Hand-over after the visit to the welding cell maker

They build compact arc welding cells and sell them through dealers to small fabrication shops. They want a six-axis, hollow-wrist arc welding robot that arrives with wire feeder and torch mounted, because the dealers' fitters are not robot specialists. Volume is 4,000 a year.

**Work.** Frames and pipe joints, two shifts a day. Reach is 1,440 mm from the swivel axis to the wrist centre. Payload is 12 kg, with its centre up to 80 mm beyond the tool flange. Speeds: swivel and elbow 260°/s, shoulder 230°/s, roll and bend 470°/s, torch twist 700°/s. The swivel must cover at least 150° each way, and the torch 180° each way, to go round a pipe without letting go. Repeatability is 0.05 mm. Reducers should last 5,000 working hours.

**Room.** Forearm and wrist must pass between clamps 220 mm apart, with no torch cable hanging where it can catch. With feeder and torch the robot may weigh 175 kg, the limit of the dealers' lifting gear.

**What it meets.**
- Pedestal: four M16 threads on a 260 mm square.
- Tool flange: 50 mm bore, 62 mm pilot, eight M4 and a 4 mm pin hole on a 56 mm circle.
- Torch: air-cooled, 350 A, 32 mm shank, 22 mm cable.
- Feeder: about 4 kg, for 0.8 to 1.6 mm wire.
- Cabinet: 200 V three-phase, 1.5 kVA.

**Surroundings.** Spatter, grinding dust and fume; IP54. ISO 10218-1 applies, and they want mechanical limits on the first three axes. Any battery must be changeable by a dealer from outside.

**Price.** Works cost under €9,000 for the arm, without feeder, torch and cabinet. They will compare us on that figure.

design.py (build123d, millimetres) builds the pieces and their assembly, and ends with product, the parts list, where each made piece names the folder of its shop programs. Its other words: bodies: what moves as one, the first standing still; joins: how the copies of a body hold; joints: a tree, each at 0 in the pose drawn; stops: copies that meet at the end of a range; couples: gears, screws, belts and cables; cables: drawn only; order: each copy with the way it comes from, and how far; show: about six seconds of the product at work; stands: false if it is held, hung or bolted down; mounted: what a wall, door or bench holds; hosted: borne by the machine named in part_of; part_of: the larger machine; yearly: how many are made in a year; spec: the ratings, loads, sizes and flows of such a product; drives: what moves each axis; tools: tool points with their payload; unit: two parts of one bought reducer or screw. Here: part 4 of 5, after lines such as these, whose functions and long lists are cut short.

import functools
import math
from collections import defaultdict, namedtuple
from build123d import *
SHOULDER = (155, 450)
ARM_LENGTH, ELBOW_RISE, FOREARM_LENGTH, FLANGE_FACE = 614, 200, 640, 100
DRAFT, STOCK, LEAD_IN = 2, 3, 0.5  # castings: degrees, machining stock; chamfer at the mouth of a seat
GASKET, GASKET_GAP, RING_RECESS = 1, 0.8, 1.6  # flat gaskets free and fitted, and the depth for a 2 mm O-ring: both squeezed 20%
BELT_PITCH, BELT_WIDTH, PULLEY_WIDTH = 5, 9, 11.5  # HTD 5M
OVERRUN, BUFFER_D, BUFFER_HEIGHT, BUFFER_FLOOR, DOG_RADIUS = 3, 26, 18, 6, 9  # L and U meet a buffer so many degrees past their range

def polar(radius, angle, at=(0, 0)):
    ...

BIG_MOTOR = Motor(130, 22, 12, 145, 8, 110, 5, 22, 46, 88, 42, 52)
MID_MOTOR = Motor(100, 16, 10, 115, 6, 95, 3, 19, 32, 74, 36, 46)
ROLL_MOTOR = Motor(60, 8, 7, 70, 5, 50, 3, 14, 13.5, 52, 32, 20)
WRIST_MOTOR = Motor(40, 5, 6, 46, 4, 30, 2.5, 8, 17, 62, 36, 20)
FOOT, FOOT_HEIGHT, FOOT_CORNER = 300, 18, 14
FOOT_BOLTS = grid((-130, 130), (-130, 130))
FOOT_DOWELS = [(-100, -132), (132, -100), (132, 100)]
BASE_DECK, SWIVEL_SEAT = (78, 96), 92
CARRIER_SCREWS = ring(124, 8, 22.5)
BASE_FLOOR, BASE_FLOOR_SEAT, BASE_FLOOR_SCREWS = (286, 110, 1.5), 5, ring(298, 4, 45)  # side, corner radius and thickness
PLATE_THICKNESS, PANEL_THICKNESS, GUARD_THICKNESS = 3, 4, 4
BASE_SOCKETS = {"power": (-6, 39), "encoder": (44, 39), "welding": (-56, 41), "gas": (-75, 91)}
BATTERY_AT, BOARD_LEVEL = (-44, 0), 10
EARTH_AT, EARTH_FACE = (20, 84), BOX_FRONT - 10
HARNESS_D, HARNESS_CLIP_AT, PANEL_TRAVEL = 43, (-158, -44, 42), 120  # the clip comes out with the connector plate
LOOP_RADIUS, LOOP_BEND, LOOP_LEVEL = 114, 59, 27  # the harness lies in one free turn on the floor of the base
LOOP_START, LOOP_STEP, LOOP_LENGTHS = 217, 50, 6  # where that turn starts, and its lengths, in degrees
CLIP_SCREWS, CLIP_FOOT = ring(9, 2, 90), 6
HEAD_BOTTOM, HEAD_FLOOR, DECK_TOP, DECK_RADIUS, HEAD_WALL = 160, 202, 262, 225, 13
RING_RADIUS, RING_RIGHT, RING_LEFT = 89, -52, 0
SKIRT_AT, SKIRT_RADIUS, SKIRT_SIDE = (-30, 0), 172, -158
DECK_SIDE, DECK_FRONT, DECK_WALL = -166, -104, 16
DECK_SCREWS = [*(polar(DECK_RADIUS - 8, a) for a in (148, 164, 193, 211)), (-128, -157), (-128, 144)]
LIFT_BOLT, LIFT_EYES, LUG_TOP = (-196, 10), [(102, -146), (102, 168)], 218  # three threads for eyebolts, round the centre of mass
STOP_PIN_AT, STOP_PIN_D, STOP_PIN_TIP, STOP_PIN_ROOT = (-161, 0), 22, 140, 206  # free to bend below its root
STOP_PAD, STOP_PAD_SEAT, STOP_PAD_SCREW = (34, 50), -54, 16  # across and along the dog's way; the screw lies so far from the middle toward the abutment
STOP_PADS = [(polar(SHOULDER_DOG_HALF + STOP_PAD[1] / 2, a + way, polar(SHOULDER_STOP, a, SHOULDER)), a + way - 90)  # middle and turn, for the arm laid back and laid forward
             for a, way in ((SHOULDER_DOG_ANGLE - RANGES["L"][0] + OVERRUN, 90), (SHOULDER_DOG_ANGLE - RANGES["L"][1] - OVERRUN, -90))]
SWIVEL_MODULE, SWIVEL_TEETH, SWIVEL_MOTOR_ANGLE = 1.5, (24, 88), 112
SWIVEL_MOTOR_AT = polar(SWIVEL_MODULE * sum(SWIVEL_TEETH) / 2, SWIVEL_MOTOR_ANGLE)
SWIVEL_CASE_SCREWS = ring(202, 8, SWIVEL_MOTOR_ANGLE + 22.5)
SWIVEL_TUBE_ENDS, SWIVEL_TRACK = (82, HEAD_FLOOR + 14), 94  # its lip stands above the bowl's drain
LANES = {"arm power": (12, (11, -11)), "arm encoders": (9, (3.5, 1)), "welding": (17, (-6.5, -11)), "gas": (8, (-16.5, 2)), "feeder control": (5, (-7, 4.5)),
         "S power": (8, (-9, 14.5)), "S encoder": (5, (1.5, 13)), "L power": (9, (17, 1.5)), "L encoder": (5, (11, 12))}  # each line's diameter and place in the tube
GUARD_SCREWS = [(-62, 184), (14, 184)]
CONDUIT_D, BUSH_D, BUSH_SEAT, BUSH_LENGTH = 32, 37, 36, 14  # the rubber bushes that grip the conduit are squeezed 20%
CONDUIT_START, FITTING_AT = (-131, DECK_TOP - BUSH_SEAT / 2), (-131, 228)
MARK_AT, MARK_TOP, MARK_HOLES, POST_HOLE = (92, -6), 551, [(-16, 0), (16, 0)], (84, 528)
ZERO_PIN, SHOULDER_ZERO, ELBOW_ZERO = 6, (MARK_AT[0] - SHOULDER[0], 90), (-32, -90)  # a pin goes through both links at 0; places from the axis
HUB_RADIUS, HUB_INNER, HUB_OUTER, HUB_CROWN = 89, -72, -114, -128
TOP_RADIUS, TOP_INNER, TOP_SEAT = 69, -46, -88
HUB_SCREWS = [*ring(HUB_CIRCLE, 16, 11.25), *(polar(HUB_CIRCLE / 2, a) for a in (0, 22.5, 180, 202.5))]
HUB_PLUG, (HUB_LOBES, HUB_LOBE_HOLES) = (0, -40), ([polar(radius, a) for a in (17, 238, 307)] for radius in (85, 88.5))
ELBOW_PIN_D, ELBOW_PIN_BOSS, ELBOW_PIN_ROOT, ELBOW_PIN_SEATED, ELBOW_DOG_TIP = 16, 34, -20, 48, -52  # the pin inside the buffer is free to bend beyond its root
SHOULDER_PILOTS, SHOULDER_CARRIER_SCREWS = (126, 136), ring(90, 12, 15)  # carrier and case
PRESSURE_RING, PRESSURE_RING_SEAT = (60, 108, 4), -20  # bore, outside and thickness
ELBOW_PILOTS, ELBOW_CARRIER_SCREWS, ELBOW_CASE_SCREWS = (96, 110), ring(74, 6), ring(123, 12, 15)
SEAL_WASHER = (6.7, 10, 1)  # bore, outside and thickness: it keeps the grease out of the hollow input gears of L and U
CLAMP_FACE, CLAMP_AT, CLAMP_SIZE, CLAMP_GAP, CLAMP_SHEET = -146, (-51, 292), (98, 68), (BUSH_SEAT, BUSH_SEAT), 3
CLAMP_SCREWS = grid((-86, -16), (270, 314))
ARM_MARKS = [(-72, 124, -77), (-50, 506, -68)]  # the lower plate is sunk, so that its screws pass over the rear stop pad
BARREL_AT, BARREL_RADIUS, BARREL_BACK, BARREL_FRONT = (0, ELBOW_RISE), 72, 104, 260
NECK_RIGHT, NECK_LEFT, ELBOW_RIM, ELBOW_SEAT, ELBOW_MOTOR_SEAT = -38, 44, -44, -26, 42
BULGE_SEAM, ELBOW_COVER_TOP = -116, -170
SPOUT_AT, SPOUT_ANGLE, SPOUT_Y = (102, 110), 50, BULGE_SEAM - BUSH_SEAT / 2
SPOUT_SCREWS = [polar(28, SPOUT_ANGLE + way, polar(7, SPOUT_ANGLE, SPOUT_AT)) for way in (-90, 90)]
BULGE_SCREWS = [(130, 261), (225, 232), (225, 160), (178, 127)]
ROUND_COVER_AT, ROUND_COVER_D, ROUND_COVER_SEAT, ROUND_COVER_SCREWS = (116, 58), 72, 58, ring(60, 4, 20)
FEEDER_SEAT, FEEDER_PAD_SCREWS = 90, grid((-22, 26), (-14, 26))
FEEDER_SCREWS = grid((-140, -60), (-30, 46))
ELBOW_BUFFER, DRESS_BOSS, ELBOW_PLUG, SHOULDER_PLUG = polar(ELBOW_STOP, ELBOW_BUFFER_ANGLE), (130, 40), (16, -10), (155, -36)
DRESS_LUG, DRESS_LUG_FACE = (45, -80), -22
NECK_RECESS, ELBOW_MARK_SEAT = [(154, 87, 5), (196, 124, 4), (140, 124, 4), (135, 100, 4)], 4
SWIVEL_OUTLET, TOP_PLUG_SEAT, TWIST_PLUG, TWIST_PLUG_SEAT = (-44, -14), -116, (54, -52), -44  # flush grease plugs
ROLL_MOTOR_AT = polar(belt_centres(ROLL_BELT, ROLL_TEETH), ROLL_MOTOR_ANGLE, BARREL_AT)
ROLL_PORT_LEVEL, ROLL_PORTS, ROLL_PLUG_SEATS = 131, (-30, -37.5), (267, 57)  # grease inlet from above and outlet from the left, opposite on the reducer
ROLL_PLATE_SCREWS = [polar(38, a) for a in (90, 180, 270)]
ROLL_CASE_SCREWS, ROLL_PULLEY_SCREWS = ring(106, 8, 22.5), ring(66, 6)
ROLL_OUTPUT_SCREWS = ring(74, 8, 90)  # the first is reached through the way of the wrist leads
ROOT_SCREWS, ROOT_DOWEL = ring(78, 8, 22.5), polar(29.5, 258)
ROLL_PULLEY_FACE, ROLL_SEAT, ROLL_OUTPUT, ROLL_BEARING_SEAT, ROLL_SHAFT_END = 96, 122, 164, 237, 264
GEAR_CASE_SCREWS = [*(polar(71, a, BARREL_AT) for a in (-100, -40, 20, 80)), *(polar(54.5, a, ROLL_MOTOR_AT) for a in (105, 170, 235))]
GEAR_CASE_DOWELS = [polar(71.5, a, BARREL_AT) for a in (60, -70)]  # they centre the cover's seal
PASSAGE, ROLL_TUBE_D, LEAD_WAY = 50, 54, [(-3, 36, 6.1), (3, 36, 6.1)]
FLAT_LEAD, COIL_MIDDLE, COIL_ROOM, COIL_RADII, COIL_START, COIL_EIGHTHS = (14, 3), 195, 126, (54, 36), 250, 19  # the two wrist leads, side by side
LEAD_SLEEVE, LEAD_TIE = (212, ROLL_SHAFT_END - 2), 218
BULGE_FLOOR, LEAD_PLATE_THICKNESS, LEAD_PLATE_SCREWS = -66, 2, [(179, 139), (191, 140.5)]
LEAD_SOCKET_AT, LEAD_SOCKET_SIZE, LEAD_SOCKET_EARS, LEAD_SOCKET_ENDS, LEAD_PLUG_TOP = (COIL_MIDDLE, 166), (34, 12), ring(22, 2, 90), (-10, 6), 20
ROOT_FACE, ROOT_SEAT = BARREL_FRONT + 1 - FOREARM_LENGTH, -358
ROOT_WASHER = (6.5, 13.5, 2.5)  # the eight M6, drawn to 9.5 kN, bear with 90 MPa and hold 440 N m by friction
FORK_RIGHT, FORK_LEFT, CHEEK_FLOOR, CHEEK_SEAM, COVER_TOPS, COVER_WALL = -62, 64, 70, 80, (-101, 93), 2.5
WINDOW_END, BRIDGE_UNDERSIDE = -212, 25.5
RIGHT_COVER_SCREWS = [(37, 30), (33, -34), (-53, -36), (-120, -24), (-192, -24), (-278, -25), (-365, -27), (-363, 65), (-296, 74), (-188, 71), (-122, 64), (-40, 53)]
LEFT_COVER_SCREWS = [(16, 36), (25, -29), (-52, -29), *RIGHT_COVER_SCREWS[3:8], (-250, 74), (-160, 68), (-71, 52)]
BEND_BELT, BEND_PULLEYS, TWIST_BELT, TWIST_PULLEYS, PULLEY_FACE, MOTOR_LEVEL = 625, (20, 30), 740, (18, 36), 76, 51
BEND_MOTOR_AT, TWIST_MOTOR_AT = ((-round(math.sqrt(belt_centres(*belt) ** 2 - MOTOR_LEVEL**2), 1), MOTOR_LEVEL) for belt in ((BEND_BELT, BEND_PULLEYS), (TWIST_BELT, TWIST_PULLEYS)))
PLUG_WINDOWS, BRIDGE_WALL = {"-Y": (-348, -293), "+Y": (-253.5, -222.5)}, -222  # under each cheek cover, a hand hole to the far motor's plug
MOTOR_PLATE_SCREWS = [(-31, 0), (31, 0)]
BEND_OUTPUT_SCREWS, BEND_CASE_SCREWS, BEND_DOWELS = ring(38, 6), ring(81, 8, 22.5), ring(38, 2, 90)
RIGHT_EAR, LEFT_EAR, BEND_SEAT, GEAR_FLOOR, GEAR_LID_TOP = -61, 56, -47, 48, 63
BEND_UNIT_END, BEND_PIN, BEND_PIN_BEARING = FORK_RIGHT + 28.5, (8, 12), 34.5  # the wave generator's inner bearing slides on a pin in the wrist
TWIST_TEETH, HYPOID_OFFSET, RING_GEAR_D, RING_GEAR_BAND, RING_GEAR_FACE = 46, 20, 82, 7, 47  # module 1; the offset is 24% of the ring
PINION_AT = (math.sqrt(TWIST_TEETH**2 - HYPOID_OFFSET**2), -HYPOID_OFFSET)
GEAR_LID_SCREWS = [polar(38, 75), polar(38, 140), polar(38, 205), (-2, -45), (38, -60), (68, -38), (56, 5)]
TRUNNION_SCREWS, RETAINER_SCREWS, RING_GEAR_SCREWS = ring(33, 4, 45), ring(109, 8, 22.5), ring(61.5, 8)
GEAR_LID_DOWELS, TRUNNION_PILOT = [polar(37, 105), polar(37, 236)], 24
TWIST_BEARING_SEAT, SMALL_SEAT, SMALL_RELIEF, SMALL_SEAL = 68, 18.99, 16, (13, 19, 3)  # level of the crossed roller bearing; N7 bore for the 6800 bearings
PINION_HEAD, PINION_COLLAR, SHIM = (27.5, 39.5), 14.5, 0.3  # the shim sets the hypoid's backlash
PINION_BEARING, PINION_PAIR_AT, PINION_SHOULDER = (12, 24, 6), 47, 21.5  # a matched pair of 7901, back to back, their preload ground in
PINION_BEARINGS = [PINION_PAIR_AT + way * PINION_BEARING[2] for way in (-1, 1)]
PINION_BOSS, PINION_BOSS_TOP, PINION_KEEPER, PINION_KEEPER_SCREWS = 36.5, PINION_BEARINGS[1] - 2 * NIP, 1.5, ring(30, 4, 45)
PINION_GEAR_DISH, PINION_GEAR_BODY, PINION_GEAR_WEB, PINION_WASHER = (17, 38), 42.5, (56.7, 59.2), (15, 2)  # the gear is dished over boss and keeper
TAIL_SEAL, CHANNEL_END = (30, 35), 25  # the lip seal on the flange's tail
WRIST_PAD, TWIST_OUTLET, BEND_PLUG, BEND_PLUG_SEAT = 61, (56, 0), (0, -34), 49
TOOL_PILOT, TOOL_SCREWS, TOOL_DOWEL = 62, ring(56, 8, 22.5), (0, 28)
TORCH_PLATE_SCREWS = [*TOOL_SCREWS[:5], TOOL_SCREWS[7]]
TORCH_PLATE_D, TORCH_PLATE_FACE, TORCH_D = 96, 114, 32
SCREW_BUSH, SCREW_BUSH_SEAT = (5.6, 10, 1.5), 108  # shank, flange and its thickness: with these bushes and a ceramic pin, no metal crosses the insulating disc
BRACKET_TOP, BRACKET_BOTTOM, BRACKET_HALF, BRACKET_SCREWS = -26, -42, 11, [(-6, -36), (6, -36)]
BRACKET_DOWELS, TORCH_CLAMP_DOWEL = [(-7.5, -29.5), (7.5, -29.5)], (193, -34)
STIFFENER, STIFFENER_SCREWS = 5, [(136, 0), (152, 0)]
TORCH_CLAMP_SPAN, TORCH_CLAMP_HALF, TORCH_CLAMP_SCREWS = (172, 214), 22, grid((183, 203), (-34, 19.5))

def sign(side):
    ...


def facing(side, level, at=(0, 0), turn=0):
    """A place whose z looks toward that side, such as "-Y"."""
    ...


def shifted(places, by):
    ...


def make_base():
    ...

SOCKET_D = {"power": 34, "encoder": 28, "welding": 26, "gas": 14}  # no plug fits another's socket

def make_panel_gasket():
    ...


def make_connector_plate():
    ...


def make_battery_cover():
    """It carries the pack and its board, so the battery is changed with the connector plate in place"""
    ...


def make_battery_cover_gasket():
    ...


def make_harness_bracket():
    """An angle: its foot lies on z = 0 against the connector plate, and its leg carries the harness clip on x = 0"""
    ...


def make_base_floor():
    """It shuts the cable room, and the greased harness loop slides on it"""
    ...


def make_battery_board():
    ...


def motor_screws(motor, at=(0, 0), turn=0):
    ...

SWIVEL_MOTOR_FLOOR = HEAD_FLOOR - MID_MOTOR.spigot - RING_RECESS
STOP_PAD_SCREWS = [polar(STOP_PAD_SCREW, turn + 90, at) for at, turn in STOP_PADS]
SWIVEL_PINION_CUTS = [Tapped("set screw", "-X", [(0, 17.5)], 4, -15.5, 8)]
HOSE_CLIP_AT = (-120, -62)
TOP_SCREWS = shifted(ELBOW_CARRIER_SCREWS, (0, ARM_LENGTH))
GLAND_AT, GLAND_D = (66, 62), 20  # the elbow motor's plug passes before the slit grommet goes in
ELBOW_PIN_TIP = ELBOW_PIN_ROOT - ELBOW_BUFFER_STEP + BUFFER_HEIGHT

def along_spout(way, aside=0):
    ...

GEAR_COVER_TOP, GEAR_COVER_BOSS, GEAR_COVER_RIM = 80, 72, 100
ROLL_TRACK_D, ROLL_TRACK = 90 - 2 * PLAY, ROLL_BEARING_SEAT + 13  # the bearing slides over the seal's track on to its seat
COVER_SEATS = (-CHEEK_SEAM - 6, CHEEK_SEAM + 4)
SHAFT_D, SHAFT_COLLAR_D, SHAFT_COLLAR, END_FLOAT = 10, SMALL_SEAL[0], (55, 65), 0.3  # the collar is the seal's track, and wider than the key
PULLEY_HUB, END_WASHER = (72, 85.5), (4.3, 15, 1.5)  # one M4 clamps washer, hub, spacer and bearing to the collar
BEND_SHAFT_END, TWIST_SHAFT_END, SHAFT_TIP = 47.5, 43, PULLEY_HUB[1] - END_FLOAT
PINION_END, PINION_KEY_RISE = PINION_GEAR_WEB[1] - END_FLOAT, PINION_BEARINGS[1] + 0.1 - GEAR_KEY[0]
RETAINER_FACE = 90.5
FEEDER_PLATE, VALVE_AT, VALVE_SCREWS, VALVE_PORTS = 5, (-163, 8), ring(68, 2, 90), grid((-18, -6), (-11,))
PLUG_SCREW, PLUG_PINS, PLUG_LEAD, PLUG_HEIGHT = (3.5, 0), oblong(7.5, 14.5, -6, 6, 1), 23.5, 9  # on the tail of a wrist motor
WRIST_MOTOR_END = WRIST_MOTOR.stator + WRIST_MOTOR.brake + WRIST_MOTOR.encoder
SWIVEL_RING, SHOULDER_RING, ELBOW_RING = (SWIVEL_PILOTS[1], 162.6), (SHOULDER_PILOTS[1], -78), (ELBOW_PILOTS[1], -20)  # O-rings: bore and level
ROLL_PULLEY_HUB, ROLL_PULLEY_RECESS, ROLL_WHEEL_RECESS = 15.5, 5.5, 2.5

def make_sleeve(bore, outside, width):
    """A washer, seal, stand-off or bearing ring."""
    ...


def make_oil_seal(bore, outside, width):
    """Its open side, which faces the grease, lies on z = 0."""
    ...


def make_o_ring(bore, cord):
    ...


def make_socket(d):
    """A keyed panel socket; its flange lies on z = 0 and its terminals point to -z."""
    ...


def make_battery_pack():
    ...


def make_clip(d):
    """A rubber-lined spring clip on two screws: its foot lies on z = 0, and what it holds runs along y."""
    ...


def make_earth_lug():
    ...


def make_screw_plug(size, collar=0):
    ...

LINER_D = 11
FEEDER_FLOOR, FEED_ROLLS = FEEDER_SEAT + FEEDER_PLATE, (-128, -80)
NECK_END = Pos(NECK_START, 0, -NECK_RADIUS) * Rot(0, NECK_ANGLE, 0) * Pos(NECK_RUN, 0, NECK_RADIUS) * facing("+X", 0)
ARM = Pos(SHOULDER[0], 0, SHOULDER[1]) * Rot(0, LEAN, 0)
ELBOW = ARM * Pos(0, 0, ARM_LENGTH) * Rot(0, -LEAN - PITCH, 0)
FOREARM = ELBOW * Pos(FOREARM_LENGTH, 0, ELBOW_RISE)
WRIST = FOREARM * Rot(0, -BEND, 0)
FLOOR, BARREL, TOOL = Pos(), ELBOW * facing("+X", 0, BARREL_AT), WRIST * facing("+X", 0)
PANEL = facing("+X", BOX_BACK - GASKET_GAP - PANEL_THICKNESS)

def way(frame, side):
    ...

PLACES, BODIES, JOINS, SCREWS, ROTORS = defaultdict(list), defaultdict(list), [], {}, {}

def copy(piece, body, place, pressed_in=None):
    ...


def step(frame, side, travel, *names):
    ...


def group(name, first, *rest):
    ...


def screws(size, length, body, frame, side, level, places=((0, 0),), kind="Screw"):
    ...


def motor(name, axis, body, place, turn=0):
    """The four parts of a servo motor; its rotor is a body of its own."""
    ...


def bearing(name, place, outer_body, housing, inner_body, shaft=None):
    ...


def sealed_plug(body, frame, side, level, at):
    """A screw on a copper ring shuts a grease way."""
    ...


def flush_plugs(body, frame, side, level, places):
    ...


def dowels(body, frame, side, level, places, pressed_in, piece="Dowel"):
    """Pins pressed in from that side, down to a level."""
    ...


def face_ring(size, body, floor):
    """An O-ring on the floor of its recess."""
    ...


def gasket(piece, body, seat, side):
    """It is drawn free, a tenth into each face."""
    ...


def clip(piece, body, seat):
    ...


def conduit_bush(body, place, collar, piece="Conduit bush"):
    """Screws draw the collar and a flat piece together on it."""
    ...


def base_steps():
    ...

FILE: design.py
def swivel_steps():
    seat, mesh = facing("+Z", HEAD_FLOOR, SWIVEL_MOTOR_AT, SWIVEL_MOTOR_ANGLE + 90), 90 + 180 / SWIVEL_TEETH[0]
    pinion = seat * Pos(0, 0, -MID_MOTOR.reach) * Rot(0, 0, mesh)
    return [
        group("swivel reducer", [copy("Swivel reducer case", "head", FLOOR), copy("Swivel reducer carrier", "base", FLOOR), copy("Swivel centre gear", "S input", Rot(0, 0, SWIVEL_MOTOR_ANGLE))],
              step(FLOOR, "+Z", 30, copy("O-ring 176x2", "head", Pos(0, 0, SWIVEL_RING[1])))),
        group("head", [copy("Turning head", "head", FLOOR)], step(FLOOR, "-Z", 40, "@swivel reducer"), screws(10, 35, "head", FLOOR, "-Z", 144, SWIVEL_CASE_SCREWS),
              step(FLOOR, "+Z", 130, copy("Stop pin", "head", Pos(*STOP_PIN_AT), "Turning head-1"))),
        step(FLOOR, "+Z", 90, "@head"),
        screws(12, 30, "base", FLOOR, "-Z", BASE_DECK[0] + 2, CARRIER_SCREWS),
        group("swivel tube", [copy("Swivel tube", "head", FLOOR, "Turning head-1")],
              step(FLOOR, "-Z", 15, copy("Snap bush", "head", facing("-Z", SWIVEL_TUBE_ENDS[0]), "Swivel tube-1"))),
        step(FLOOR, "+Z", 135, "@swivel tube"),
        step(FLOOR, "+Z", 20, copy("Harness seal", "head", facing("+Z", SWIVEL_TUBE_ENDS[1]), "Swivel tube-1")),
        step(FLOOR, "-Z", 20, copy("Base floor", "base", facing("-Z", BASE_FLOOR_SEAT))),
        screws(4, 8, "base", FLOOR, "-Z", BASE_FLOOR_SEAT - BASE_FLOOR[2], BASE_FLOOR_SCREWS, "Button screw"),
        flush_plugs("head", FLOOR, "+Z", HEAD_FLOOR + STOCK - 1, [SWIVEL_OUTLET]),
        face_ring(90, "head", Pos(*SWIVEL_MOTOR_AT, SWIVEL_MOTOR_FLOOR)),
        group("swivel motor", motor("Middle", "S", "head", seat, mesh), step(seat, "-Z", 30, copy("Swivel pinion", "S rotor", pinion)),
              screws(4, 6, "S rotor", pinion, "-X", -MID_MOTOR.shaft / 2 - 6, SWIVEL_PINION_CUTS[0].places, "Set screw")),
        step(FLOOR, "+Z", 170, "@swivel motor"),
        screws(6, 20, "head", seat, "+Z", MID_MOTOR.plate, motor_screws(MID_MOTOR))]


def coaxial_drive(name, axis, body, m, seat, gear, length, screw):
    """A motor with the reducer's input gear drawn on to its shaft."""
    head = -length - SEAL_WASHER[2]
    return [group(f"{axis} motor", motor(name, axis, body, seat), step(seat, "-Z", m.reach, copy(gear, f"{axis} rotor", seat)),
                  step(seat, "-Z", 10, copy("Seal washer", f"{axis} rotor", seat * Pos(0, 0, head))), screws(6, screw, f"{axis} rotor", seat, "-Z", head)),
            step(seat, "+Z", length + 30, f"@{axis} motor"),
            screws(m.bolt, 5 * m.bolt - 10, body, seat, "+Z", m.plate, motor_screws(m))]


def zero_mark(body, place):
    return [step(place, "+Z", 10, copy("Zero mark plate", body, place)), screws(4, 8, body, place, "+Z", 2, MARK_HOLES, "Button screw")]


INPUT_GEAR_LENGTHS = (102, 84)


def shoulder_steps():
    centre, deck, guard = Pos(SHOULDER[0], 0, SHOULDER[1]), DECK_TOP + PLATE_THICKNESS, facing("-Y", SKIRT_SIDE)
    return [
        step(FLOOR, "+Z", 40, conduit_bush("head", facing("+X", DECK_FRONT - 10, CONDUIT_START), "Turning head-1")),
        step(FLOOR, "+Z", 20, copy("Deck cover", "head", Pos(0, 0, DECK_TOP))),
        screws(6, 12, "head", FLOOR, "+Z", deck, DECK_SCREWS),
        step(FLOOR, "+Z", 20, copy("Washer M16", "head", Pos(*LIFT_BOLT, deck))),
        screws(16, 25, "head", FLOOR, "+Z", deck + 3, [LIFT_BOLT]),
        *clip("Hose clip", "head", Pos(*HOSE_CLIP_AT, deck)),
        step(FLOOR, "-Y", 20, copy("Conduit elbow", "head", facing("-Y", DECK_SIDE, FITTING_AT)), copy("Conduit guard", "head", guard)),
        screws(6, 12, "head", guard, "+Z", GUARD_THICKNESS, GUARD_SCREWS),
        *zero_mark("head", Pos(*MARK_AT, MARK_TOP)),
        *sealed_plug("head", FLOOR, "+Z", 537, SHOULDER_PLUG),
        step(FLOOR, "+Y", 45, copy("Oil seal 35x50", "head", centre * facing("+Y", -28), "Turning head-1")),
        face_ring(46, "head", centre * facing("-Y", -48 + RING_RECESS)),
        step(FLOOR, "-Y", 30, copy("Shoulder reducer carrier", "head", centre), copy("Shoulder reducer case", "lower arm", ARM)),
        step(FLOOR, "+Y", 30, copy("Pressure ring", "head", centre * facing("+Y", PRESSURE_RING_SEAT))),
        screws(10, 50, "head", centre, "+Y", PRESSURE_RING_SEAT + PRESSURE_RING[2], SHOULDER_CARRIER_SCREWS),
        step(FLOOR, "-Y", 25, *(copy("Stop pad", "head", facing("-Y", STOP_PAD_SEAT, *place)) for place in STOP_PADS)),
        screws(6, 14, "head", FLOOR, "-Y", STOP_PAD_SEAT - BUFFER_FLOOR, STOP_PAD_SCREWS),
        *coaxial_drive("Large", "L", "head", BIG_MOTOR, centre * facing("+Y", RING_LEFT, turn=180), "Shoulder input gear", INPUT_GEAR_LENGTHS[0], 70),
        step(FLOOR, "-Y", 50, copy("O-ring 132x2", "lower arm", ARM * facing("+Y", SHOULDER_RING[1]))),
        group("lower arm", [copy("Lower arm", "lower arm", ARM)], *(s for x, z, y in ARM_MARKS for s in zero_mark("lower arm", ARM * facing("+Y", y, (x, z), 90)))),
        step(FLOOR, "-Y", 60, "@lower arm"),
        screws(8, 60, "lower arm", ARM, "-Y", HUB_OUTER - 1, HUB_SCREWS),
        *sealed_plug("lower arm", ARM, "-Y", HUB_CROWN + 1, HUB_PLUG),
        flush_plugs("lower arm", ARM, "-Y", TOP_PLUG_SEAT, [(0, ARM_LENGTH)]),
        face_ring(50, "lower arm", ARM * facing("+Y", -50 - RING_RECESS, (0, ARM_LENGTH)))]


def elbow_steps():
    lid, stop = ELBOW * facing("-Y", ROUND_COVER_SEAT + PLATE_THICKNESS, ROUND_COVER_AT), ELBOW * facing("-Y", ELBOW_PIN_ROOT, ELBOW_BUFFER)
    return [
        group("elbow reducer", [copy("Elbow reducer case", "elbow", ELBOW), copy("Elbow reducer carrier", "lower arm", ARM * Pos(0, 0, ARM_LENGTH))],
              step(ELBOW, "+Y", 40, copy("O-ring 106x2", "elbow", ELBOW * facing("+Y", ELBOW_RING[1])))),
        group("elbow", [copy("Elbow housing", "elbow", ELBOW)],
              step(ELBOW, "+Y", 30, copy("Oil seal 30x42", "elbow", ELBOW * facing("+Y", 28), "Elbow housing-1")),
              step(ELBOW, "-Y", 70, "@elbow reducer"),
              screws(5, 25, "elbow", ELBOW, "-Y", -38, ELBOW_CASE_SCREWS),
              screws(8, 10, "elbow", ELBOW, "-Y", -47, [DRESS_BOSS]),
              screws(6, 12, "elbow", ELBOW, "-Y", DRESS_LUG_FACE, [DRESS_LUG]),
              step(ELBOW, "-Y", ELBOW_PIN_SEATED + 5, copy("Elbow stop pin", "elbow", stop, "Elbow housing-1")),
              step(ELBOW, "-Y", ELBOW_PIN_TIP + 5, copy("Stop buffer", "elbow", stop, "Elbow stop pin-1")),
              *zero_mark("elbow", ELBOW * facing("+Y", ELBOW_MARK_SEAT, ELBOW_ZERO)),
              flush_plugs("elbow", ELBOW, "+Z", ROLL_PLUG_SEATS[0], [(ROLL_PORT_LEVEL, ROLL_PORTS[0])]),
              flush_plugs("elbow", ELBOW, "+Y", ROLL_PLUG_SEATS[1], [(ROLL_PORT_LEVEL, ELBOW_RISE + ROLL_PORTS[1])]),
              *sealed_plug("elbow", ELBOW, "-X", -86, ELBOW_PLUG)),
        step(ELBOW, "+Y", 40, "@elbow"),
        screws(10, 55, "lower arm", ARM, "-Y", TOP_SEAT, TOP_SCREWS),
        *coaxial_drive("Middle", "U", "elbow", MID_MOTOR, ELBOW * facing("+Y", ELBOW_MOTOR_SEAT), "Elbow input gear", INPUT_GEAR_LENGTHS[1], 65),
        step(ELBOW, "+Y", 20, copy("Round cover", "elbow", lid), copy("Grommet", "elbow", ELBOW * facing("+Y", 33, GLAND_AT), "Elbow housing-1")),
        screws(4, 10, "elbow", lid, "-Z", 0, ROUND_COVER_SCREWS)]


def roll_steps():
    plate = ELBOW * facing("+X", BARREL_BACK - 4, ROLL_MOTOR_AT)
    driven, driving = BARREL * Pos(0, 0, ROLL_PULLEY_FACE - PULLEY_WIDTH), plate * Pos(0, 0, -ROLL_PULLEY_HUB)
    bulkhead = ELBOW * facing("-Y", BULGE_FLOOR)
    socket = bulkhead * Pos(*LEAD_SOCKET_AT, LEAD_PLATE_THICKNESS)
    JOINS.extend([["Coil liner-1", "Elbow housing-1", "glue"], ["Cable tie-1", "Roll shaft-1", "tie"]])
    return [
        {"put": [copy("Coil liner", "elbow", BARREL * Pos(0, 0, COIL_MIDDLE))], "in_place": "wound"},  # rolled up small, it passes the bore and opens against the wall
        group("roll unit", [copy("Roll reducer case", "elbow", BARREL), copy("Roll flexspline", "forearm", BARREL), copy("Roll wave generator", "R input", BARREL)],
              step(BARREL, "+Z", 20, copy("Roll shaft", "forearm", BARREL)),
              screws(5, 16, "forearm", BARREL, "+Z", ROLL_OUTPUT + 8, ROLL_OUTPUT_SCREWS),
              step(BARREL, "+Z", 55, copy("Lead sleeve", "forearm", BARREL, "Roll shaft-1")),
              {"put": [copy("Cable tie", "forearm", BARREL * Pos(0, 0, LEAD_TIE))], "in_place": "tied"},
              step(BARREL, "-Z", 100, copy("Roll tube", "forearm", BARREL, "Roll shaft-1"))),
        step(BARREL, "-Z", 170, "@roll unit"),
        screws(4, 20, "elbow", BARREL, "-Z", 112, ROLL_CASE_SCREWS),
        step(BARREL, "+Z", 35, *bearing("Bearing 6818", BARREL * Pos(0, 0, ROLL_BEARING_SEAT), "elbow", "Elbow housing-1", "forearm", "Roll shaft-1")),
        step(BARREL, "+Z", 20, copy("Oil seal 90x115", "elbow", BARREL * Pos(0, 0, ROLL_TRACK + 0.5), "Elbow housing-1")),
        group("lead plate", [copy("Lead plate", "elbow", bulkhead)], step(socket, "+Z", 15, copy("Lead socket", "elbow", socket)),
              screws(3, 6, "elbow", socket, "+Z", 3, LEAD_SOCKET_EARS, "Button screw")),
        step(socket, "+Z", 70, "@lead plate"),
        screws(4, 10, "elbow", bulkhead, "+Z", LEAD_PLATE_THICKNESS, LEAD_PLATE_SCREWS, "Button screw"),
        step(socket, "+Z", 60, copy("Lead plug", "elbow", socket)),
        screws(3, 16, "elbow", socket, "+Z", LEAD_PLUG_TOP - 4),
        group("roll motor", motor("Roll", "R", "elbow", plate * Pos(0, 0, 4)), step(plate, "-Z", 20, copy("Roll motor plate", "elbow", plate)),
              screws(5, 10, "elbow", plate, "-Z", 0, motor_screws(ROLL_MOTOR), "Button screw"),
              step(plate, "+Z", 105, copy("Roll motor collar", "elbow", plate * Pos(0, 0, 4 + ROLL_MOTOR.plate), "Roll motor stator-1"))),
        step(plate, "-Z", 115, "@roll motor"),
        screws(4, 10, "elbow", plate, "-Z", 0, ROLL_PLATE_SCREWS, "Button screw"),
        step(BARREL, "-Z", 30, copy("Roll input pulley", "R input", driven)),
        screws(3, 16, "R input", driven, "-Z", ROLL_WHEEL_RECESS, ROLL_PULLEY_SCREWS),
        step(plate, "-Z", 20, copy("Roll motor pulley", "R rotor", driving)),
        step(plate, "-Z", 10, copy("Large washer M5", "R rotor", driving * Pos(0, 0, ROLL_PULLEY_RECESS - 1.5))),
        screws(5, 10, "R rotor", driving, "-Z", ROLL_PULLEY_RECESS - 1.5, kind="Button screw"),
        {"put": [copy("Roll belt", "elbow", driven)], "in_place": "wound"},
        dowels("elbow", ELBOW, "-X", BARREL_BACK + 6, GEAR_CASE_DOWELS, "Elbow housing-1"),
        group("gear cover", [copy("Roll gear cover", "elbow", ELBOW)],
              step(BARREL, "+Z", 35, copy("Oil seal 54x68", "elbow", BARREL * facing("-Z", GEAR_COVER_BOSS + COVER_WALL + 7), "Roll gear cover-1"))),
        step(BARREL, "-Z", 40, "@gear cover"),
        screws(4, 12, "elbow", ELBOW, "-X", GEAR_COVER_RIM, GEAR_CASE_SCREWS),
        dowels("forearm", BARREL, "+Z", ROLL_SHAFT_END - 6, [ROOT_DOWEL], "Roll shaft-1"),
        step(FOREARM, "+X", 20, copy("Forearm", "forearm", FOREARM)),
        step(FOREARM, "+X", WINDOW_END - ROOT_SEAT + 10, *(copy("Root washer", "forearm", FOREARM * facing("+X", ROOT_SEAT, at)) for at in ROOT_SCREWS)),
        {**screws(6, 30, "forearm", FOREARM, "+X", ROOT_SEAT + ROOT_WASHER[2], ROOT_SCREWS), "travel": WINDOW_END - ROOT_SEAT + 40},
        step(FOREARM, "+X", 20, *(copy("Blanking screw", "forearm", FOREARM * facing("+X", WINDOW_END + 1.5, at)) for at in ROOT_SCREWS[1:3]))]


RIGHT_HUB = FOREARM * facing("-Y", 0)
TWIST_MESH = math.degrees(math.asin(HYPOID_OFFSET / TWIST_TEETH))
LEFT_HUB, HYPOID = WRIST * facing("+Y", 0, turn=TWIST_MESH), WRIST * facing("+Y", 0, PINION_AT, TWIST_MESH + 180 / TWIST_TEETH)


def input_shaft(piece, body, hub, outer_body, housing):
    """The bearing is pressed on at the bench; the shaft then goes home by the bearing's outer ring."""
    shaft = copy(piece, body, hub)
    return [group(piece.lower(), [shaft], step(hub, "+Z", 30, *bearing("Bearing 6800", hub * Pos(0, 0, SHAFT_COLLAR[1]), outer_body, housing, body, shaft)),
                  step(hub, "+X", 6, copy("Key", body, hub))),
            step(hub, "+Z", 55, f"@{piece.lower()}")]

def wrist_steps():
    trunnion, keeper = WRIST * facing("+Y", 0), WRIST * facing("+Y", PINION_BEARINGS[1], PINION_AT)
    # Retaining compound: the ring and the gear find their own places along the axis, and the gear has no play on its key
    JOINS.extend([["Bearing 6809 inner ring-1", "Wrist trunnion-1", "glue"], ["Twist gear-1", "Twist shaft-1", "glue"]])
    return [
        group("retainer", [copy("Bearing retainer", "wrist", TOOL)], step(TOOL, "+Z", 15, copy("Oil seal 75x90", "wrist", TOOL * Pos(0, 0, RETAINER_FACE - 8), "Bearing retainer-1"))),
        group("flange", [copy("Tool flange", "flange", TOOL)], step(TOOL, "-Z", 55, "@retainer"),
              step(TOOL, "-Z", 45, *bearing("Crossed roller", TOOL * Pos(0, 0, TWIST_BEARING_SEAT), "wrist", None, "flange")),
              step(TOOL, "-Z", 35, copy("Hypoid ring gear", "flange", TOOL)),
              screws(3, 16, "flange", TOOL, "-Z", 60, RING_GEAR_SCREWS)),
        group("hypoid pinion", [copy("Hypoid pinion", "T pinion", HYPOID)],
              *(step(HYPOID, "+Z", 25, *bearing("Pinion bearing", HYPOID * facing(side, PINION_PAIR_AT), "wrist", None, "T pinion", "Hypoid pinion-1")) for side in ("-Z", "+Z")),
              step(HYPOID, "+X", 6, copy("Key", "T pinion", HYPOID * Pos(0, 0, PINION_KEY_RISE)))),
        group("wrist", [copy("Wrist housing", "wrist", WRIST)],
              step(TOOL, "+Z", 60, copy("Oil seal 55x63", "wrist", TOOL * facing("-Z", TAIL_SEAL[1]), "Wrist housing-1")),
              step(WRIST, "+Y", 20, copy("Inner shim", "wrist", HYPOID * Pos(0, 0, PINION_BEARINGS[0] - SHIM))),
              step(WRIST, "+Y", 40, "@hypoid pinion"),
              step(WRIST, "+Y", 15, copy("Pinion bearing keeper", "wrist", keeper)),
              screws(3, 8, "wrist", keeper, "+Z", PINION_KEEPER, PINION_KEEPER_SCREWS, "Button screw"),
              step(WRIST, "+Y", 20, copy("Pinion gear", "T pinion", HYPOID * Pos(0, 0, GEAR_FLOOR))),
              step(WRIST, "+Y", 10, copy("Countersunk washer", "T pinion", HYPOID * Pos(0, 0, PINION_GEAR_WEB[1]))),
              screws(4, 10, "T pinion", HYPOID, "+Z", PINION_GEAR_WEB[1] + PINION_WASHER[1], kind="Countersunk screw"),
              flush_plugs("wrist", WRIST, "-Y", TWIST_PLUG_SEAT, [TWIST_PLUG]),
              flush_plugs("wrist", WRIST, "+Z", WRIST_PAD, [TWIST_OUTLET]),
              *(flush_plugs("wrist", WRIST, side, sign(side) * BEND_PLUG_SEAT, [BEND_PLUG]) for side in ("+Z", "-Z")),
              step(WRIST, "+X", 50, "@flange"),
              screws(3, 12, "wrist", TOOL, "+Z", 87, RETAINER_SCREWS),
              step(WRIST, "+Y", 20, *bearing("Bearing 6800", LEFT_HUB * Pos(0, 0, TWIST_SHAFT_END - END_FLOAT), "wrist", "Wrist housing-1", "T input")),
              step(WRIST, "+Y", 20, copy("Twist gear", "T input", LEFT_HUB * Pos(0, 0, GEAR_FLOOR))),
              dowels("wrist", WRIST, "+Y", LEFT_EAR - 6, GEAR_LID_DOWELS, "Wrist housing-1"),
              step(WRIST, "+Y", 40, copy("Wrist gear lid", "wrist", WRIST)),
              screws(3, 10, "wrist", WRIST, "+Y", GEAR_LID_TOP - 3, GEAR_LID_SCREWS),
              dowels("wrist", RIGHT_HUB, "+Z", BEND_PIN_BEARING + 5 - BEND_PIN[1], [(0, 0)], "Wrist housing-1", "Bearing pin"),
              group("bend unit", [copy("Bend reducer case", "wrist", WRIST), copy("Bend flexspline", "forearm", FOREARM), copy("Bend wave generator", "B input", RIGHT_HUB)],
                    step(RIGHT_HUB, "-Z", 10, *bearing("Bearing 688", RIGHT_HUB * Pos(0, 0, BEND_PIN_BEARING), "B input", "Bend wave generator-1", "wrist"))),
              step(WRIST, "-Y", 35, "@bend unit"),  # its bearing floats on the h8 pin, with 1.5 mm to the wall
              screws(4, 16, "wrist", WRIST, "-Y", -54, BEND_CASE_SCREWS),
              step(WRIST, "-Y", 15, copy("Oil seal 13x19", "forearm", RIGHT_HUB * Pos(0, 0, -FORK_RIGHT - SMALL_SEAL[2]), "Bend flexspline-1"))),
        step(FOREARM, "+X", 140, "@wrist"),
        step(FOREARM, "-Y", 25, *(copy(pin, "forearm", FOREARM * facing("+Y", -CHEEK_FLOOR + 1, at), "Forearm-1") for pin, at in zip(("Dowel", "Diamond pin"), BEND_DOWELS))),
        *input_shaft("Bend shaft", "B input", RIGHT_HUB, "forearm", "Forearm-1"),
        step(FOREARM, "-Y", 25, copy("Bend bearing keeper", "forearm", RIGHT_HUB * Pos(0, 0, CHEEK_FLOOR))),
        screws(4, 16, "forearm", FOREARM, "-Y", -CHEEK_FLOOR - 1, BEND_OUTPUT_SCREWS),
        step(FOREARM, "+Y", 30, *bearing("Bearing 6809", FOREARM * facing("+Y", 66), "forearm", "Forearm-1", "wrist")),
        group("trunnion", [copy("Wrist trunnion", "wrist", trunnion)], step(trunnion, "-Z", 10, copy("Oil seal 13x19", "wrist", trunnion * Pos(0, 0, GEAR_LID_TOP - 3), "Wrist trunnion-1"))),
        step(FOREARM, "+Y", 35, "@trunnion"),
        screws(4, 12, "wrist", trunnion, "+Z", 69, TRUNNION_SCREWS),
        *input_shaft("Twist shaft", "T input", LEFT_HUB, "wrist", "Wrist trunnion-1")]


def belt_steps(axis, side, motor_at, hub, pulleys, belt, screw, kind):
    up, inward = sign(side), ("-Y" if side == "+Y" else "+Y")
    plate, seat = FOREARM * facing(side, up * CHEEK_FLOOR, motor_at), FOREARM * facing(inward, up * CHEEK_FLOOR, motor_at, 180)
    driving, driven, tail = FOREARM * facing(side, up * PULLEY_FACE, motor_at), hub * Pos(0, 0, PULLEY_FACE), seat * Pos(0, 0, WRIST_MOTOR_END)
    to_hand_hole = [(inward, 3), ("+X", PLUG_WINDOWS[inward][1] - 1.8 - motor_at[0]), (inward, 40)]
    return [
        group(f"{axis} motor", motor("Wrist", axis, "forearm", seat, 180), step(plate, "+Z", 20, copy("Wrist motor plate", "forearm", plate)),
              screws(4, 8, "forearm", plate, "+Z", PLATE_THICKNESS, motor_screws(WRIST_MOTOR)[::2], "Button screw"),
              step(plate, "+Z", 15, copy(pulleys[0], f"{axis} rotor", driving)),
              {**screws(4, 6, f"{axis} rotor", driving, "-X", -WRIST_MOTOR.shaft / 2 - 6, [(0, PULLEY_WIDTH / 2)], "Set screw"), "travel": 28}),
        step(plate, "+Z", 135, f"@{axis} motor"),
        screws(4, 10, "forearm", plate, "+Z", PLATE_THICKNESS, MOTOR_PLATE_SCREWS, "Button screw"),
        {"put": [copy("Motor plug", "forearm", tail)], "path": [[length * v for v in way(FOREARM, toward)] for toward, length in to_hand_hole]},
        screws(3, 10, "forearm", tail, "+Z", PLUG_HEIGHT - 3, [PLUG_SCREW]),
        step(hub, "+Z", 20, copy("Spacer ring", f"{axis} input", hub * Pos(0, 0, CHEEK_FLOOR))),
        step(hub, "+Z", 15, copy("Pulley key", f"{axis} input", hub)),
        step(hub, "+Z", 20, copy(pulleys[1], f"{axis} input", driven)),
        step(hub, "+Z", 10, copy("Large washer M4", f"{axis} input", hub * Pos(0, 0, PULLEY_HUB[1]))),
        screws(4, screw, f"{axis} input", hub, "+Z", PULLEY_HUB[1] + END_WASHER[2], kind=kind),
        {"put": [copy(belt, "forearm", FOREARM * facing("-Y", max(up * PULLEY_FACE, up * (PULLEY_FACE + PULLEY_WIDTH))))], "in_place": "wound"}]


def dress_steps():
    saddle, valve = ARM * facing("-Y", CLAMP_FACE, CLAMP_AT), ELBOW * Pos(*VALVE_AT, FEEDER_SEAT)
    right, left = (FOREARM * Pos(0, out * GASKET_GAP, 0) for out in (-1, 1))
    spout = ELBOW * facing("-Y", SPOUT_Y, SPOUT_AT, SPOUT_ANGLE) * facing("+X", 0)
    feeder = [*(copy(name, "elbow", ELBOW) for name in ("Feeder base", "Feeder frame", "Feeder motor", "Pressure knob", "Feed rolls")),
              copy("Power block", "elbow", ELBOW * facing("+X", -40, BARREL_AT))]
    torch = [copy("Torch body", "flange", TOOL), copy("Torch sleeve", "flange", TOOL), copy("Torch neck", "flange", WRIST),
             *(copy(name, "flange", WRIST * NECK_END) for name in ("Gas diffuser", "Contact tip", "Gas nozzle"))]
    JOINS.extend(["Torch sleeve-1", half, "clamp"] for half in ("Torch clamp-1", "Torch clamp cap-1"))
    return [
        gasket("Right cheek gasket", "forearm", FOREARM * facing("-Y", -CHEEK_SEAM), "+Z"),
        step(FOREARM, "-Y", 20, copy("Right cheek cover", "forearm", right)),
        screws(4, 14, "forearm", right, "-Y", COVER_SEATS[0], RIGHT_COVER_SCREWS),
        gasket("Left cheek gasket", "forearm", FOREARM * facing("-Y", CHEEK_SEAM), "-Z"),
        step(FOREARM, "+Y", 20, copy("Left cheek cover", "forearm", left)),
        screws(4, 12, "forearm", left, "+Y", COVER_SEATS[1], LEFT_COVER_SCREWS),
        step(ELBOW, "-Y", 50, copy("Elbow cover", "elbow", ELBOW)),
        screws(4, 12, "elbow", ELBOW, "-Y", BULGE_SEAM - 4, BULGE_SCREWS),
        step(spout, "-Z", 20, conduit_bush("elbow", spout, "Elbow cover-1", "Spout bush")),
        step(ELBOW, "-Z", 20, copy("Conduit strap", "elbow", ELBOW * facing("-Y", BULGE_SEAM + 4))),
        screws(4, 8, "elbow", ELBOW, "-Y", BULGE_SEAM - 4, SPOUT_SCREWS),
        step(saddle, "+Z", 20, conduit_bush("lower arm", saddle * facing("+Y", -BUSH_LENGTH / 2, (0, BUSH_SEAT / 2)), "Conduit clamp-1")),
        step(saddle, "+Z", 20, copy("Conduit clamp", "lower arm", saddle)),
        screws(6, 12, "lower arm", ARM, "-Y", CLAMP_FACE - CLAMP_SHEET, CLAMP_SCREWS),
        *clip("Conduit clip", "lower arm", saddle * Pos(0, 0, CLAMP_GAP[1] + CLAMP_SHEET)),
        group("feeder", [copy("Feeder bracket", "elbow", ELBOW * Pos(0, 0, FEEDER_SEAT))], step(ELBOW, "-Z", 20, copy("Gas valve", "elbow", valve)),
              screws(4, 6, "elbow", valve, "-Z", -2, VALVE_SCREWS, "Button screw"),
              step(ELBOW, "+Z", 20, *feeder), screws(6, 14, "elbow", ELBOW, "-Z", FEEDER_SEAT, FEEDER_SCREWS),
              step(ELBOW, "-X", 15, copy("Wire inlet", "elbow", ELBOW * facing("-X", -184, BARREL_AT)))),
        step(ELBOW, "+Z", 40, "@feeder"),
        screws(8, 20, "elbow", ELBOW, "+Z", FEEDER_FLOOR, FEEDER_PAD_SCREWS),
        dowels("flange", TOOL, "+Z", FLANGE_FACE - 5, [TOOL_DOWEL], "Tool flange-1", "Ceramic dowel"),
        step(TOOL, "+Z", 15, copy("Insulating disc", "flange", TOOL)),
        group("torch bracket", [copy("Torch bracket", "flange", WRIST)],
              dowels("flange", WRIST, "-X", TORCH_PLATE_FACE + 6, BRACKET_DOWELS, "Torch bracket-1", "Small dowel"),
              dowels("flange", WRIST, "+Y", BRACKET_HALF - 7, [TORCH_CLAMP_DOWEL], "Torch bracket-1"),
              step(WRIST, "+Z", 10, copy("Bracket stiffener", "flange", WRIST * Pos(0, 0, BRACKET_TOP))),
              screws(5, 20, "flange", WRIST, "-Z", BRACKET_BOTTOM, STIFFENER_SCREWS)),
        group("torch mount", [copy("Torch plate", "flange", TOOL)], step(TOOL, "+Z", 10, "@torch bracket"), screws(5, 16, "flange", TOOL, "-Z", 108.5, BRACKET_SCREWS)),
        step(TOOL, "+Z", 10, "@torch mount"),
        *(step(TOOL, "+Z", 15, *(copy(piece, "flange", TOOL * Pos(*at, SCREW_BUSH_SEAT + up)) for at in TORCH_PLATE_SCREWS)) for piece, up in (("Insulating bush", 0), ("Small washer M4", SCREW_BUSH[2]))),
        screws(4, 16, "flange", TOOL, "+Z", SCREW_BUSH_SEAT + SCREW_BUSH[2] + 0.5, TORCH_PLATE_SCREWS),
        step(WRIST, "+Y", 25, copy("Torch clamp", "flange", WRIST)),
        step(WRIST, "-Y", 40, *torch),
        step(WRIST, "-Y", 25, copy("Torch clamp cap", "flange", WRIST)),
        screws(5, 35, "flange", WRIST, "-Y", -17, TORCH_CLAMP_SCREWS)]


def foot_steps():
    """The finished robot is bolted down; washers and bolts come in from the side, under the head."""
    washers = [copy("Washer M16", "base", Pos(*at, FOOT_HEIGHT + 1)) for at in FOOT_BOLTS]
    bolts = screws(16, 20, "base", FLOOR, "+Z", FOOT_HEIGHT + 4, FOOT_BOLTS, "Bolt")["put"]  # M16x60, drawn without the length that goes into the pedestal
    pin = dowels("base", FLOOR, "+Z", 0, FOOT_DOWELS[:1], "Base-1", "Foot pin")  # likewise
    return [pin, *({"put": [name], "path": [[0, 0, 65], [0, y, 0]]} for name, (_, y) in zip(washers + bolts, 2 * FOOT_BOLTS))]


# The harness is drawn in before each cover, bush and clip that shuts on it; it has no steps of its own here
ORDER = [*base_steps(), *swivel_steps(), *shoulder_steps(), *elbow_steps(), *roll_steps(), *wrist_steps(),
         *belt_steps("B", "-Y", BEND_MOTOR_AT, RIGHT_HUB, ("Small pulley", "Large pulley"), "Bend belt", 45, "Screw"),
         *belt_steps("T", "+Y", TWIST_MOTOR_AT, LEFT_HUB, ("Twist motor pulley", "Twist input pulley"), "Twist belt", 10, "Button screw"),
         *dress_steps(), *foot_steps()]

# ================================================================ cables
FRAMES = {"base": FLOOR, "head": FLOOR, "lower arm": ARM, "elbow": ELBOW, "forearm": FOREARM, "wrist": WRIST, "flange": WRIST}


def route(*runs, radius=None):
    """Points (body, place, heading) of a way past corners, given in runs of (body, corner, corner, ...) in that body's frame.

    Its bends have that radius, or the one that a corner names as its fourth number, or are as wide as the corners allow."""
    corners = [(body, (FRAMES[body] * Pos(*at[:3])).position, at[3:]) for body, *places in runs for at in places]
    legs = [b[1] - a[1] for a, b in zip(corners, corners[1:])]
    turns = [0, *(math.tan(math.radians(a.get_angle(b)) / 2) + 1e-3 for a, b in zip(legs, legs[1:])), 0]
    headings = [leg.normalized() for leg in legs]
    through = [(*corners[0][:2], headings[0])]
    for k, (body, at, own) in enumerate(corners[1:-1], 1):
        widest = min(legs[k - 1].length / (turns[k - 1] + turns[k]), legs[k].length / (turns[k] + turns[k + 1]))
        reach = turns[k] * (own[0] if own else min(widest, radius or widest))
        through += [(body, at - headings[k - 1] * reach, headings[k - 1]), (body, at + headings[k] * reach, headings[k])]
    through.append((*corners[-1][:2], headings[-1]))
    return [here for here, after in zip(through, [*through[1:], None]) if not after or (after[1] - here[1]).length > 1]


def laid(d, through, finish="black rubber"):
    return {"d": d, "finish": finish, "through": [[body, [round(v, 2) for v in at], [round(v, 4) for v in to.normalized()]] for body, at, to in through]}


def cable(d, *runs, finish="black rubber", radius=None):
    return laid(d, route(*runs, radius=radius), finish)


def flat_lead(side, *on):
    """A wrist motor's lead, from the clamp of its socket in a clock spring round the roll shaft, then folded into the sleeve and on in the forearm.
    Over the range of R the coil's mean radius goes from 38 to 55: it neither closes on the shaft nor bends under 10 thicknesses"""
    (wide, thick), (outer, inner) = FLAT_LEAD, COIL_RADII
    x, level, back = COIL_MIDDLE + side * (wide + 1) / 2, LEAD_WAY[0][1] + side * thick / 2, BULGE_FLOOR - LEAD_PLATE_THICKNESS - LEAD_SOCKET_ENDS[0]
    coil = [(x, *bow(outer + (inner - outer) * (k + 0.5) / COIL_EIGHTHS, COIL_START + 45 * k, 45, 1, BARREL_AT)[0]) for k in range(COIL_EIGHTHS)]
    return cable(thick, ("elbow", (x, back, LEAD_SOCKET_AT[1]), *coil), ("forearm", (x - FOREARM_LENGTH, 23, level), (x - FOREARM_LENGTH, 0, level, 3 * thick), *on))


def in_spout(along, aside=0, out=0):
    x, z = along_spout(along, aside)
    return (x, SPOUT_Y + out, z)


def bow(radius, start, turn, count, at=(0, 0)):
    """Corners of the lengths, each turning by so many degrees, that lie round a circle."""
    return [polar(radius / math.cos(math.radians(turn / 2)), start + turn * (k + 0.5), at) for k in range(count)]


@functools.cache
def harness_loop():
    """The middle of the harness, from its clip round the cable room and up into the swivel tube. Each line is free for 0.95 m
    between the clip and the harness seal, so that the 170 degrees of S twist it by 180 degrees a metre"""
    (_, y, z), (cos, sin), end = HARNESS_CLIP_AT, polar(1, LOOP_START), LOOP_START + LOOP_LENGTHS * LOOP_STEP
    outward = ((LOOP_RADIUS - y * sin) / cos, y, z, (y - LOOP_RADIUS * sin) / (1 + sin))
    curl = (LOOP_RADIUS**2 - LOOP_BEND**2) / (2 * LOOP_RADIUS)
    round_the_room = [(*at, max(z - 7.5 * k, LOOP_LEVEL), LOOP_RADIUS) for k, at in enumerate(bow(LOOP_RADIUS, LOOP_START, LOOP_STEP, LOOP_LENGTHS))]
    inward = [(*at, LOOP_LEVEL, curl) for at in bow(curl, end, 45 + math.degrees(math.atan2(curl, LOOP_BEND)) / 2, 2, polar(LOOP_RADIUS - curl, end))]
    return route(("base", HARNESS_CLIP_AT, outward, *round_the_room, *inward, (0, 0, LOOP_LEVEL, LOOP_BEND), (0, 0, SWIVEL_SEAT)))


def in_the_loop(lane):
    """One line of the harness, traced back from its lane in the tube. A whole turn of lay gives all lines the same length."""
    through, aside, before, lay = [], Vector(*lane), Vector(0, 0, 1), 360 / LOOP_LENGTHS
    for k, (body, at, to) in reversed(list(enumerate(harness_loop()))):
        aside -= (before + to) * (aside.dot(to) / (1 + before.dot(to)))
        if 2 <= k < 2 + LOOP_LENGTHS:
            aside = aside.rotate(Axis((0, 0, 0), to), lay)
        slant = aside.cross(to) * (lay / (LOOP_STEP * LOOP_RADIUS) if 2 < k < 2 + LOOP_LENGTHS else 0)
        through.insert(0, (body, at + aside, to + slant))
        before = to
    return through


def up_the_tube(line, socket, pin, via, top, *on):
    """From a place on a socket's back, past a corner in the box, through the harness clip and loop, up the line's lane of the swivel tube and on in the head."""
    d, lane = LANES[line]
    (y, z), = shifted([BASE_SOCKETS[socket]], pin)
    loop = in_the_loop(lane)
    x, *in_clip = loop[0][1]
    to_clip = route(("base", (PANEL_INSIDE, y, z), (-208, *via), (x - 24, *in_clip), (x, *in_clip)), radius=3 * d + 1)
    return laid(d, [*to_clip[:-1], *loop, *route(("head", (*lane, HEAD_FLOOR), (*lane, top), *on), radius=3 * d + 1)])


def feeder_loop(x, y, *on):
    """From a place in the mouth of the welding conduit, in a loop that is long enough for all of U, to the front of the feeder."""
    return ("lower arm", (x - 120, CLIP_Y + y - 4, 608), (x - 132, CLIP_Y + y - 4, 642)), ("elbow", *on)


WELDING_D, FITTING_Y = LANES["welding"][0], DECK_SIDE - 25
SADDLE_Y, CLIP_Y, PANEL_INSIDE = CLAMP_FACE - CLAMP_GAP[1] / 2, CLAMP_FACE - CLAMP_GAP[1] - CLAMP_SHEET - CONDUIT_D / 2 - CLIP_FOOT, PANEL.position.X + 16
HOSE_LEVEL, MOTOR_TOP = DECK_TOP + PLATE_THICKNESS + CLIP_FOOT + WELDING_D / 2, HEAD_FLOOR + MID_MOTOR.stator + MID_MOTOR.brake
VALVE_IN, VALVE_OUT = ((VALVE_AT[1] + y, FEEDER_SEAT + z) for y, z in VALVE_PORTS)
BEND_LEAD, TWIST_LEAD, MOTOR_TAIL = BEND_MOTOR_AT[0] - PLUG_LEAD, TWIST_MOTOR_AT[0] - PLUG_LEAD, WRIST_MOTOR_END - CHEEK_FLOOR
LEAD_PLUG_BACK = BULGE_FLOOR - LEAD_PLATE_THICKNESS - LEAD_PLUG_TOP
CABLES = [
    # the harness conduit, from the head up the lower arm into the elbow cover
    cable(CONDUIT_D, ("head", (-116, *CONDUIT_START), (-70, *CONDUIT_START), (66, -142, 236)),
          ("lower arm", (-62, -160, -72), (-10, SADDLE_Y, 50), (CLAMP_AT[0], SADDLE_Y, 228), (CLAMP_AT[0], SADDLE_Y, 262), (CLAMP_AT[0], SADDLE_Y, 326),
           (CLAMP_AT[0], SADDLE_Y, 352), (-24, -180, 514), (5, -123, 659)),
          ("elbow", in_spout(-21), in_spout(0), in_spout(16)), finish="black plastic"),
    # the welding conduit, a wrap-around sleeve; its loops take current, wire, feeder control and gas to the feeder
    cable(CONDUIT_D, ("head", (FITTING_AT[0] + 18, FITTING_Y, FITTING_AT[1]), (-70, FITTING_Y, FITTING_AT[1]), (112, -198, 212)),
          ("lower arm", (-76, CLIP_Y, -110), (-30, CLIP_Y, 20), (CLAMP_AT[0], CLIP_Y, 250), (CLAMP_AT[0], CLIP_Y, 283), (CLAMP_AT[0], CLIP_Y, 302), (CLAMP_AT[0], CLIP_Y, 410), (-126, CLIP_Y, 612)),
          finish="black plastic"),
    cable(WELDING_D, *feeder_loop(1, 0, (-230, -118, 124), (-40, -112, 164), (-30, -10, 197))),
    cable(LINER_D, ("lower arm", (-132, CLIP_Y - 5, 604), (-146, CLIP_Y - 5, 636)), ("elbow", (-340, -211, 78), (-478, -81, 138), (-250, *BARREL_AT), (-224, *BARREL_AT))),
    cable(5, *feeder_loop(2, 12, (-222, -70, 120), (-28, -100, 152), (-28, 60, 150), (-28, 60, 208), (-63, 60, 208)), radius=50),
    cable(8, *feeder_loop(-7, 11, (-236, -62, 124), (-44, -88, 146), (-62, -62, 79), (-92, *VALVE_IN), (VALVE_AT[0] + 24, *VALVE_IN)), radius=50),
    # gas from the valve to the power block, and the valve's two-core lead from the feeder motor's terminals
    cable(6, ("elbow", (VALVE_AT[0] + 24, *VALVE_OUT), (-108, *VALVE_OUT), (-100, 76, 76), (-60, 76, 118), (-14, 50, 126), (-18, 0, 156), (-28, 0, 188)), finish="red plastic"),
    cable(4, ("elbow", (VALVE_AT[0], VALVE_AT[1] + 27, 79), (VALVE_AT[0], 66, 79), (-140, 64, 130), (-136, 60, 208), (-109, 60, 208)), radius=16),
    # the torch cable, from the feeder through barrel, fork and flange
    cable(22, ("elbow", (-4, 0, ELBOW_RISE), (60, 0, ELBOW_RISE)), ("forearm", (-212, 0, 0), (-110, 0, 32)), ("wrist", (-24, 0, 0), (90, 0, 0)), ("flange", (118, 0, 0)), radius=72),
    # from the sockets up through the swivel tube: power and encoders of the upper arm to the harness conduit
    up_the_tube("arm power", "power", (-9, -1), (-47, 35), 268, (-34, -54, 262), (-182, -38, 248), (-160, -131, 249), (-116, -131, 249)),
    up_the_tube("arm encoders", "encoder", (-7, -1), (-8, 37), 270, (-50, 14, 264), (-104, -16, 240), (-176, -48, 236), (-168, -128, 238), (-116, -128, 238)),
    # welding current over the deck and through the seam of the welding conduit; gas and feeder control through its elbow, beside the liner
    up_the_tube("welding", "welding", (-2, 2), (-58, 49), 283, (HOSE_CLIP_AT[0], 20, 295), (HOSE_CLIP_AT[0], -52, HOSE_LEVEL), (HOSE_CLIP_AT[0], -100, HOSE_LEVEL), (-98, -188, 284), (-40, -192, 234)),
    up_the_tube("gas", "gas", (0, 0), (-46, 62), 253, (-80, 0, 230), (-134, -50, 224), (-137, FITTING_Y + 10, 225), (-108, FITTING_Y + 10, 225)),
    up_the_tube("feeder control", "welding", (9, 3), (-42, 47), 238, (-34, 20, 240), (-84, 14, 214), (-149, -44, 223), (-136, -137, 232), (-134, FITTING_Y + 10, 233), (-108, FITTING_Y + 10, 233)),
    # the swivel and shoulder motors: power with brake, and encoder
    up_the_tube("S power", "power", (1, 9), (-20, 49), 310, (-80, 0, 326), (-80, 0, MOTOR_TOP + 66), (-79.7, 58.4, MOTOR_TOP + 66), (-79.7, 58.4, MOTOR_TOP + 14)),
    up_the_tube("S encoder", "encoder", (5, 4), (14, 42), 328, (-95, 22, MOTOR_TOP + 32), (-95, 74, MOTOR_TOP + 37), (-74, 72, MOTOR_TOP + 37)),
    up_the_tube("L power", "power", (0, -11), (-38, 24), 280, (30, 24, 330), (50, 110, 400), (22, 180, 450), (88, 180, 450), (88, 144, 450)),
    up_the_tube("L encoder", "encoder", (0, -10), (0, 27), 260, (36, 40, 310), (62, 140, 390), (66, 174, 436), (100, 174, 436)),
    # protective earth from the power socket to the base, with a loop for the travel of the connector plate
    cable(4, ("base", (PANEL_INSIDE, 3, 46), (-212, 6, 62), (-194, 0, 76), (-194, -110, 80), (EARTH_FACE - 5, -110, 112), (EARTH_FACE - 3, -50, 112), (EARTH_FACE - 3, -16, EARTH_AT[1]),
              (EARTH_FACE - 3, EARTH_AT[0] - 19, EARTH_AT[1])), radius=15, finish="#9acd32 plastic"),
    # plus and minus from the battery pack to its board; from there the plus wires of the six encoders, in one sleeve, and their minus to the encoder socket,
    # with a loop for the travel of the battery cover
    *(cable(1.6, ("base", (-230, 17, z), (-226, 48, z), (-239, 48, z)), radius=6, finish=finish) for z, finish in ((97, "red plastic"), (94.5, "black plastic"))),
    *(cable(d, ("base", (-239, y, 82), (-222, y, 82), (-220, y, 116), (-192, y, 116), (-192, y - 12, 52), (-214, *end), (PANEL_INSIDE, *end)), radius=12, finish=finish)
      for d, y, end, finish in ((3.5, 76, (47, 50), "red plastic"), (1.6, 86, (53, 47), "black plastic"))),
    # from the conduit's end to the roll and elbow motors
    cable(6, ("elbow", in_spout(14, 8), in_spout(56, 10), (176, -140, 177), (200, -134, 200), (200, -114, 214)), radius=19),
    cable(9, ("elbow", in_spout(14, -7), in_spout(42, -9), (163, -106, 150), (167, -62, 158), (169, -12, 150), (146, 4, 92), (112, 0, 52), (GLAND_AT[0], 0, GLAND_AT[1]), (GLAND_AT[0], 120, GLAND_AT[1]), (78, 200, 56), (52, 200, 0), (52, 166, 0)), radius=28),
    cable(5, ("elbow", (70, 140, 60), (74, 188, 34), (62, 190, 14), (42, 190, 12)), radius=16),
    # the wrist motors' two leads end in the lead plug, under the elbow cover
    cable(8, ("elbow", in_spout(14, 0, 8), in_spout(54, 1, 8), (COIL_MIDDLE - 9, -126, LEAD_SOCKET_AT[1]), (COIL_MIDDLE - 9, LEAD_PLUG_BACK, LEAD_SOCKET_AT[1])), radius=25),
    cable(8, ("elbow", in_spout(14, 0, -8), in_spout(50, 0, -8), (COIL_MIDDLE + 9, -142, LEAD_SOCKET_AT[1]), (COIL_MIDDLE + 9, LEAD_PLUG_BACK, LEAD_SOCKET_AT[1])), radius=25),
    # from there two flat leads, 14 x 3, are drawn in with their crimped contacts, which then click into the motors' plugs
    flat_lead(-1, (-333, 0, 34.5, 12), (-333, -55, 35), (BEND_LEAD, -55, 35), (BEND_LEAD, 20, MOTOR_LEVEL), (BEND_LEAD, MOTOR_TAIL, MOTOR_LEVEL)),
    flat_lead(1, (-326, 0, 37.5, 12), (TWIST_LEAD, -27, MOTOR_LEVEL), (TWIST_LEAD, -MOTOR_TAIL, MOTOR_LEVEL))]


def placed(piece, shape):
    return [place * shape for place in PLACES[piece]]


if __name__ == "__main__":
    assembly = Compound(children=[
        *placed("Base", make_base()),  # Base
        *placed("Base floor", make_base_floor()),  # Base floor
        *placed("Inlet screw", make_screw_plug(10)),  # Inlet screw
        *placed("Oil seal 55x72", make_oil_seal(55, 72, 8)),  # Oil seal 55x72
        *placed("O-ring 100x2", make_o_ring(100, 2)),  # O-ring 100x2
        *placed("Harness clip", make_clip(HARNESS_D)),  # Harness clip
        *placed("Earth lug", make_earth_lug()),  # Earth lug
        *placed("Panel gasket", make_panel_gasket()),  # Panel gasket
        *placed("Connector plate", make_connector_plate()),  # Connector plate
        *placed("Harness bracket", make_harness_bracket()),  # Harness bracket
        *placed("Battery cover gasket", make_battery_cover_gasket()),  # Battery cover gasket
        *placed("Battery cover", make_battery_cover()),  # Battery cover
        *placed("Stand-off", make_sleeve(3, 4.2, BOARD_LEVEL)),  # Stand-off
        *placed("Battery board", make_battery_board()),  # Battery board
        *placed("Battery pack", make_battery_pack()),  # Battery pack
        *placed("Robot socket", make_socket(SOCKET_D["power"])),  # Robot socket
        *placed("Encoder socket", make_socket(SOCKET_D["encoder"])),  # Encoder socket
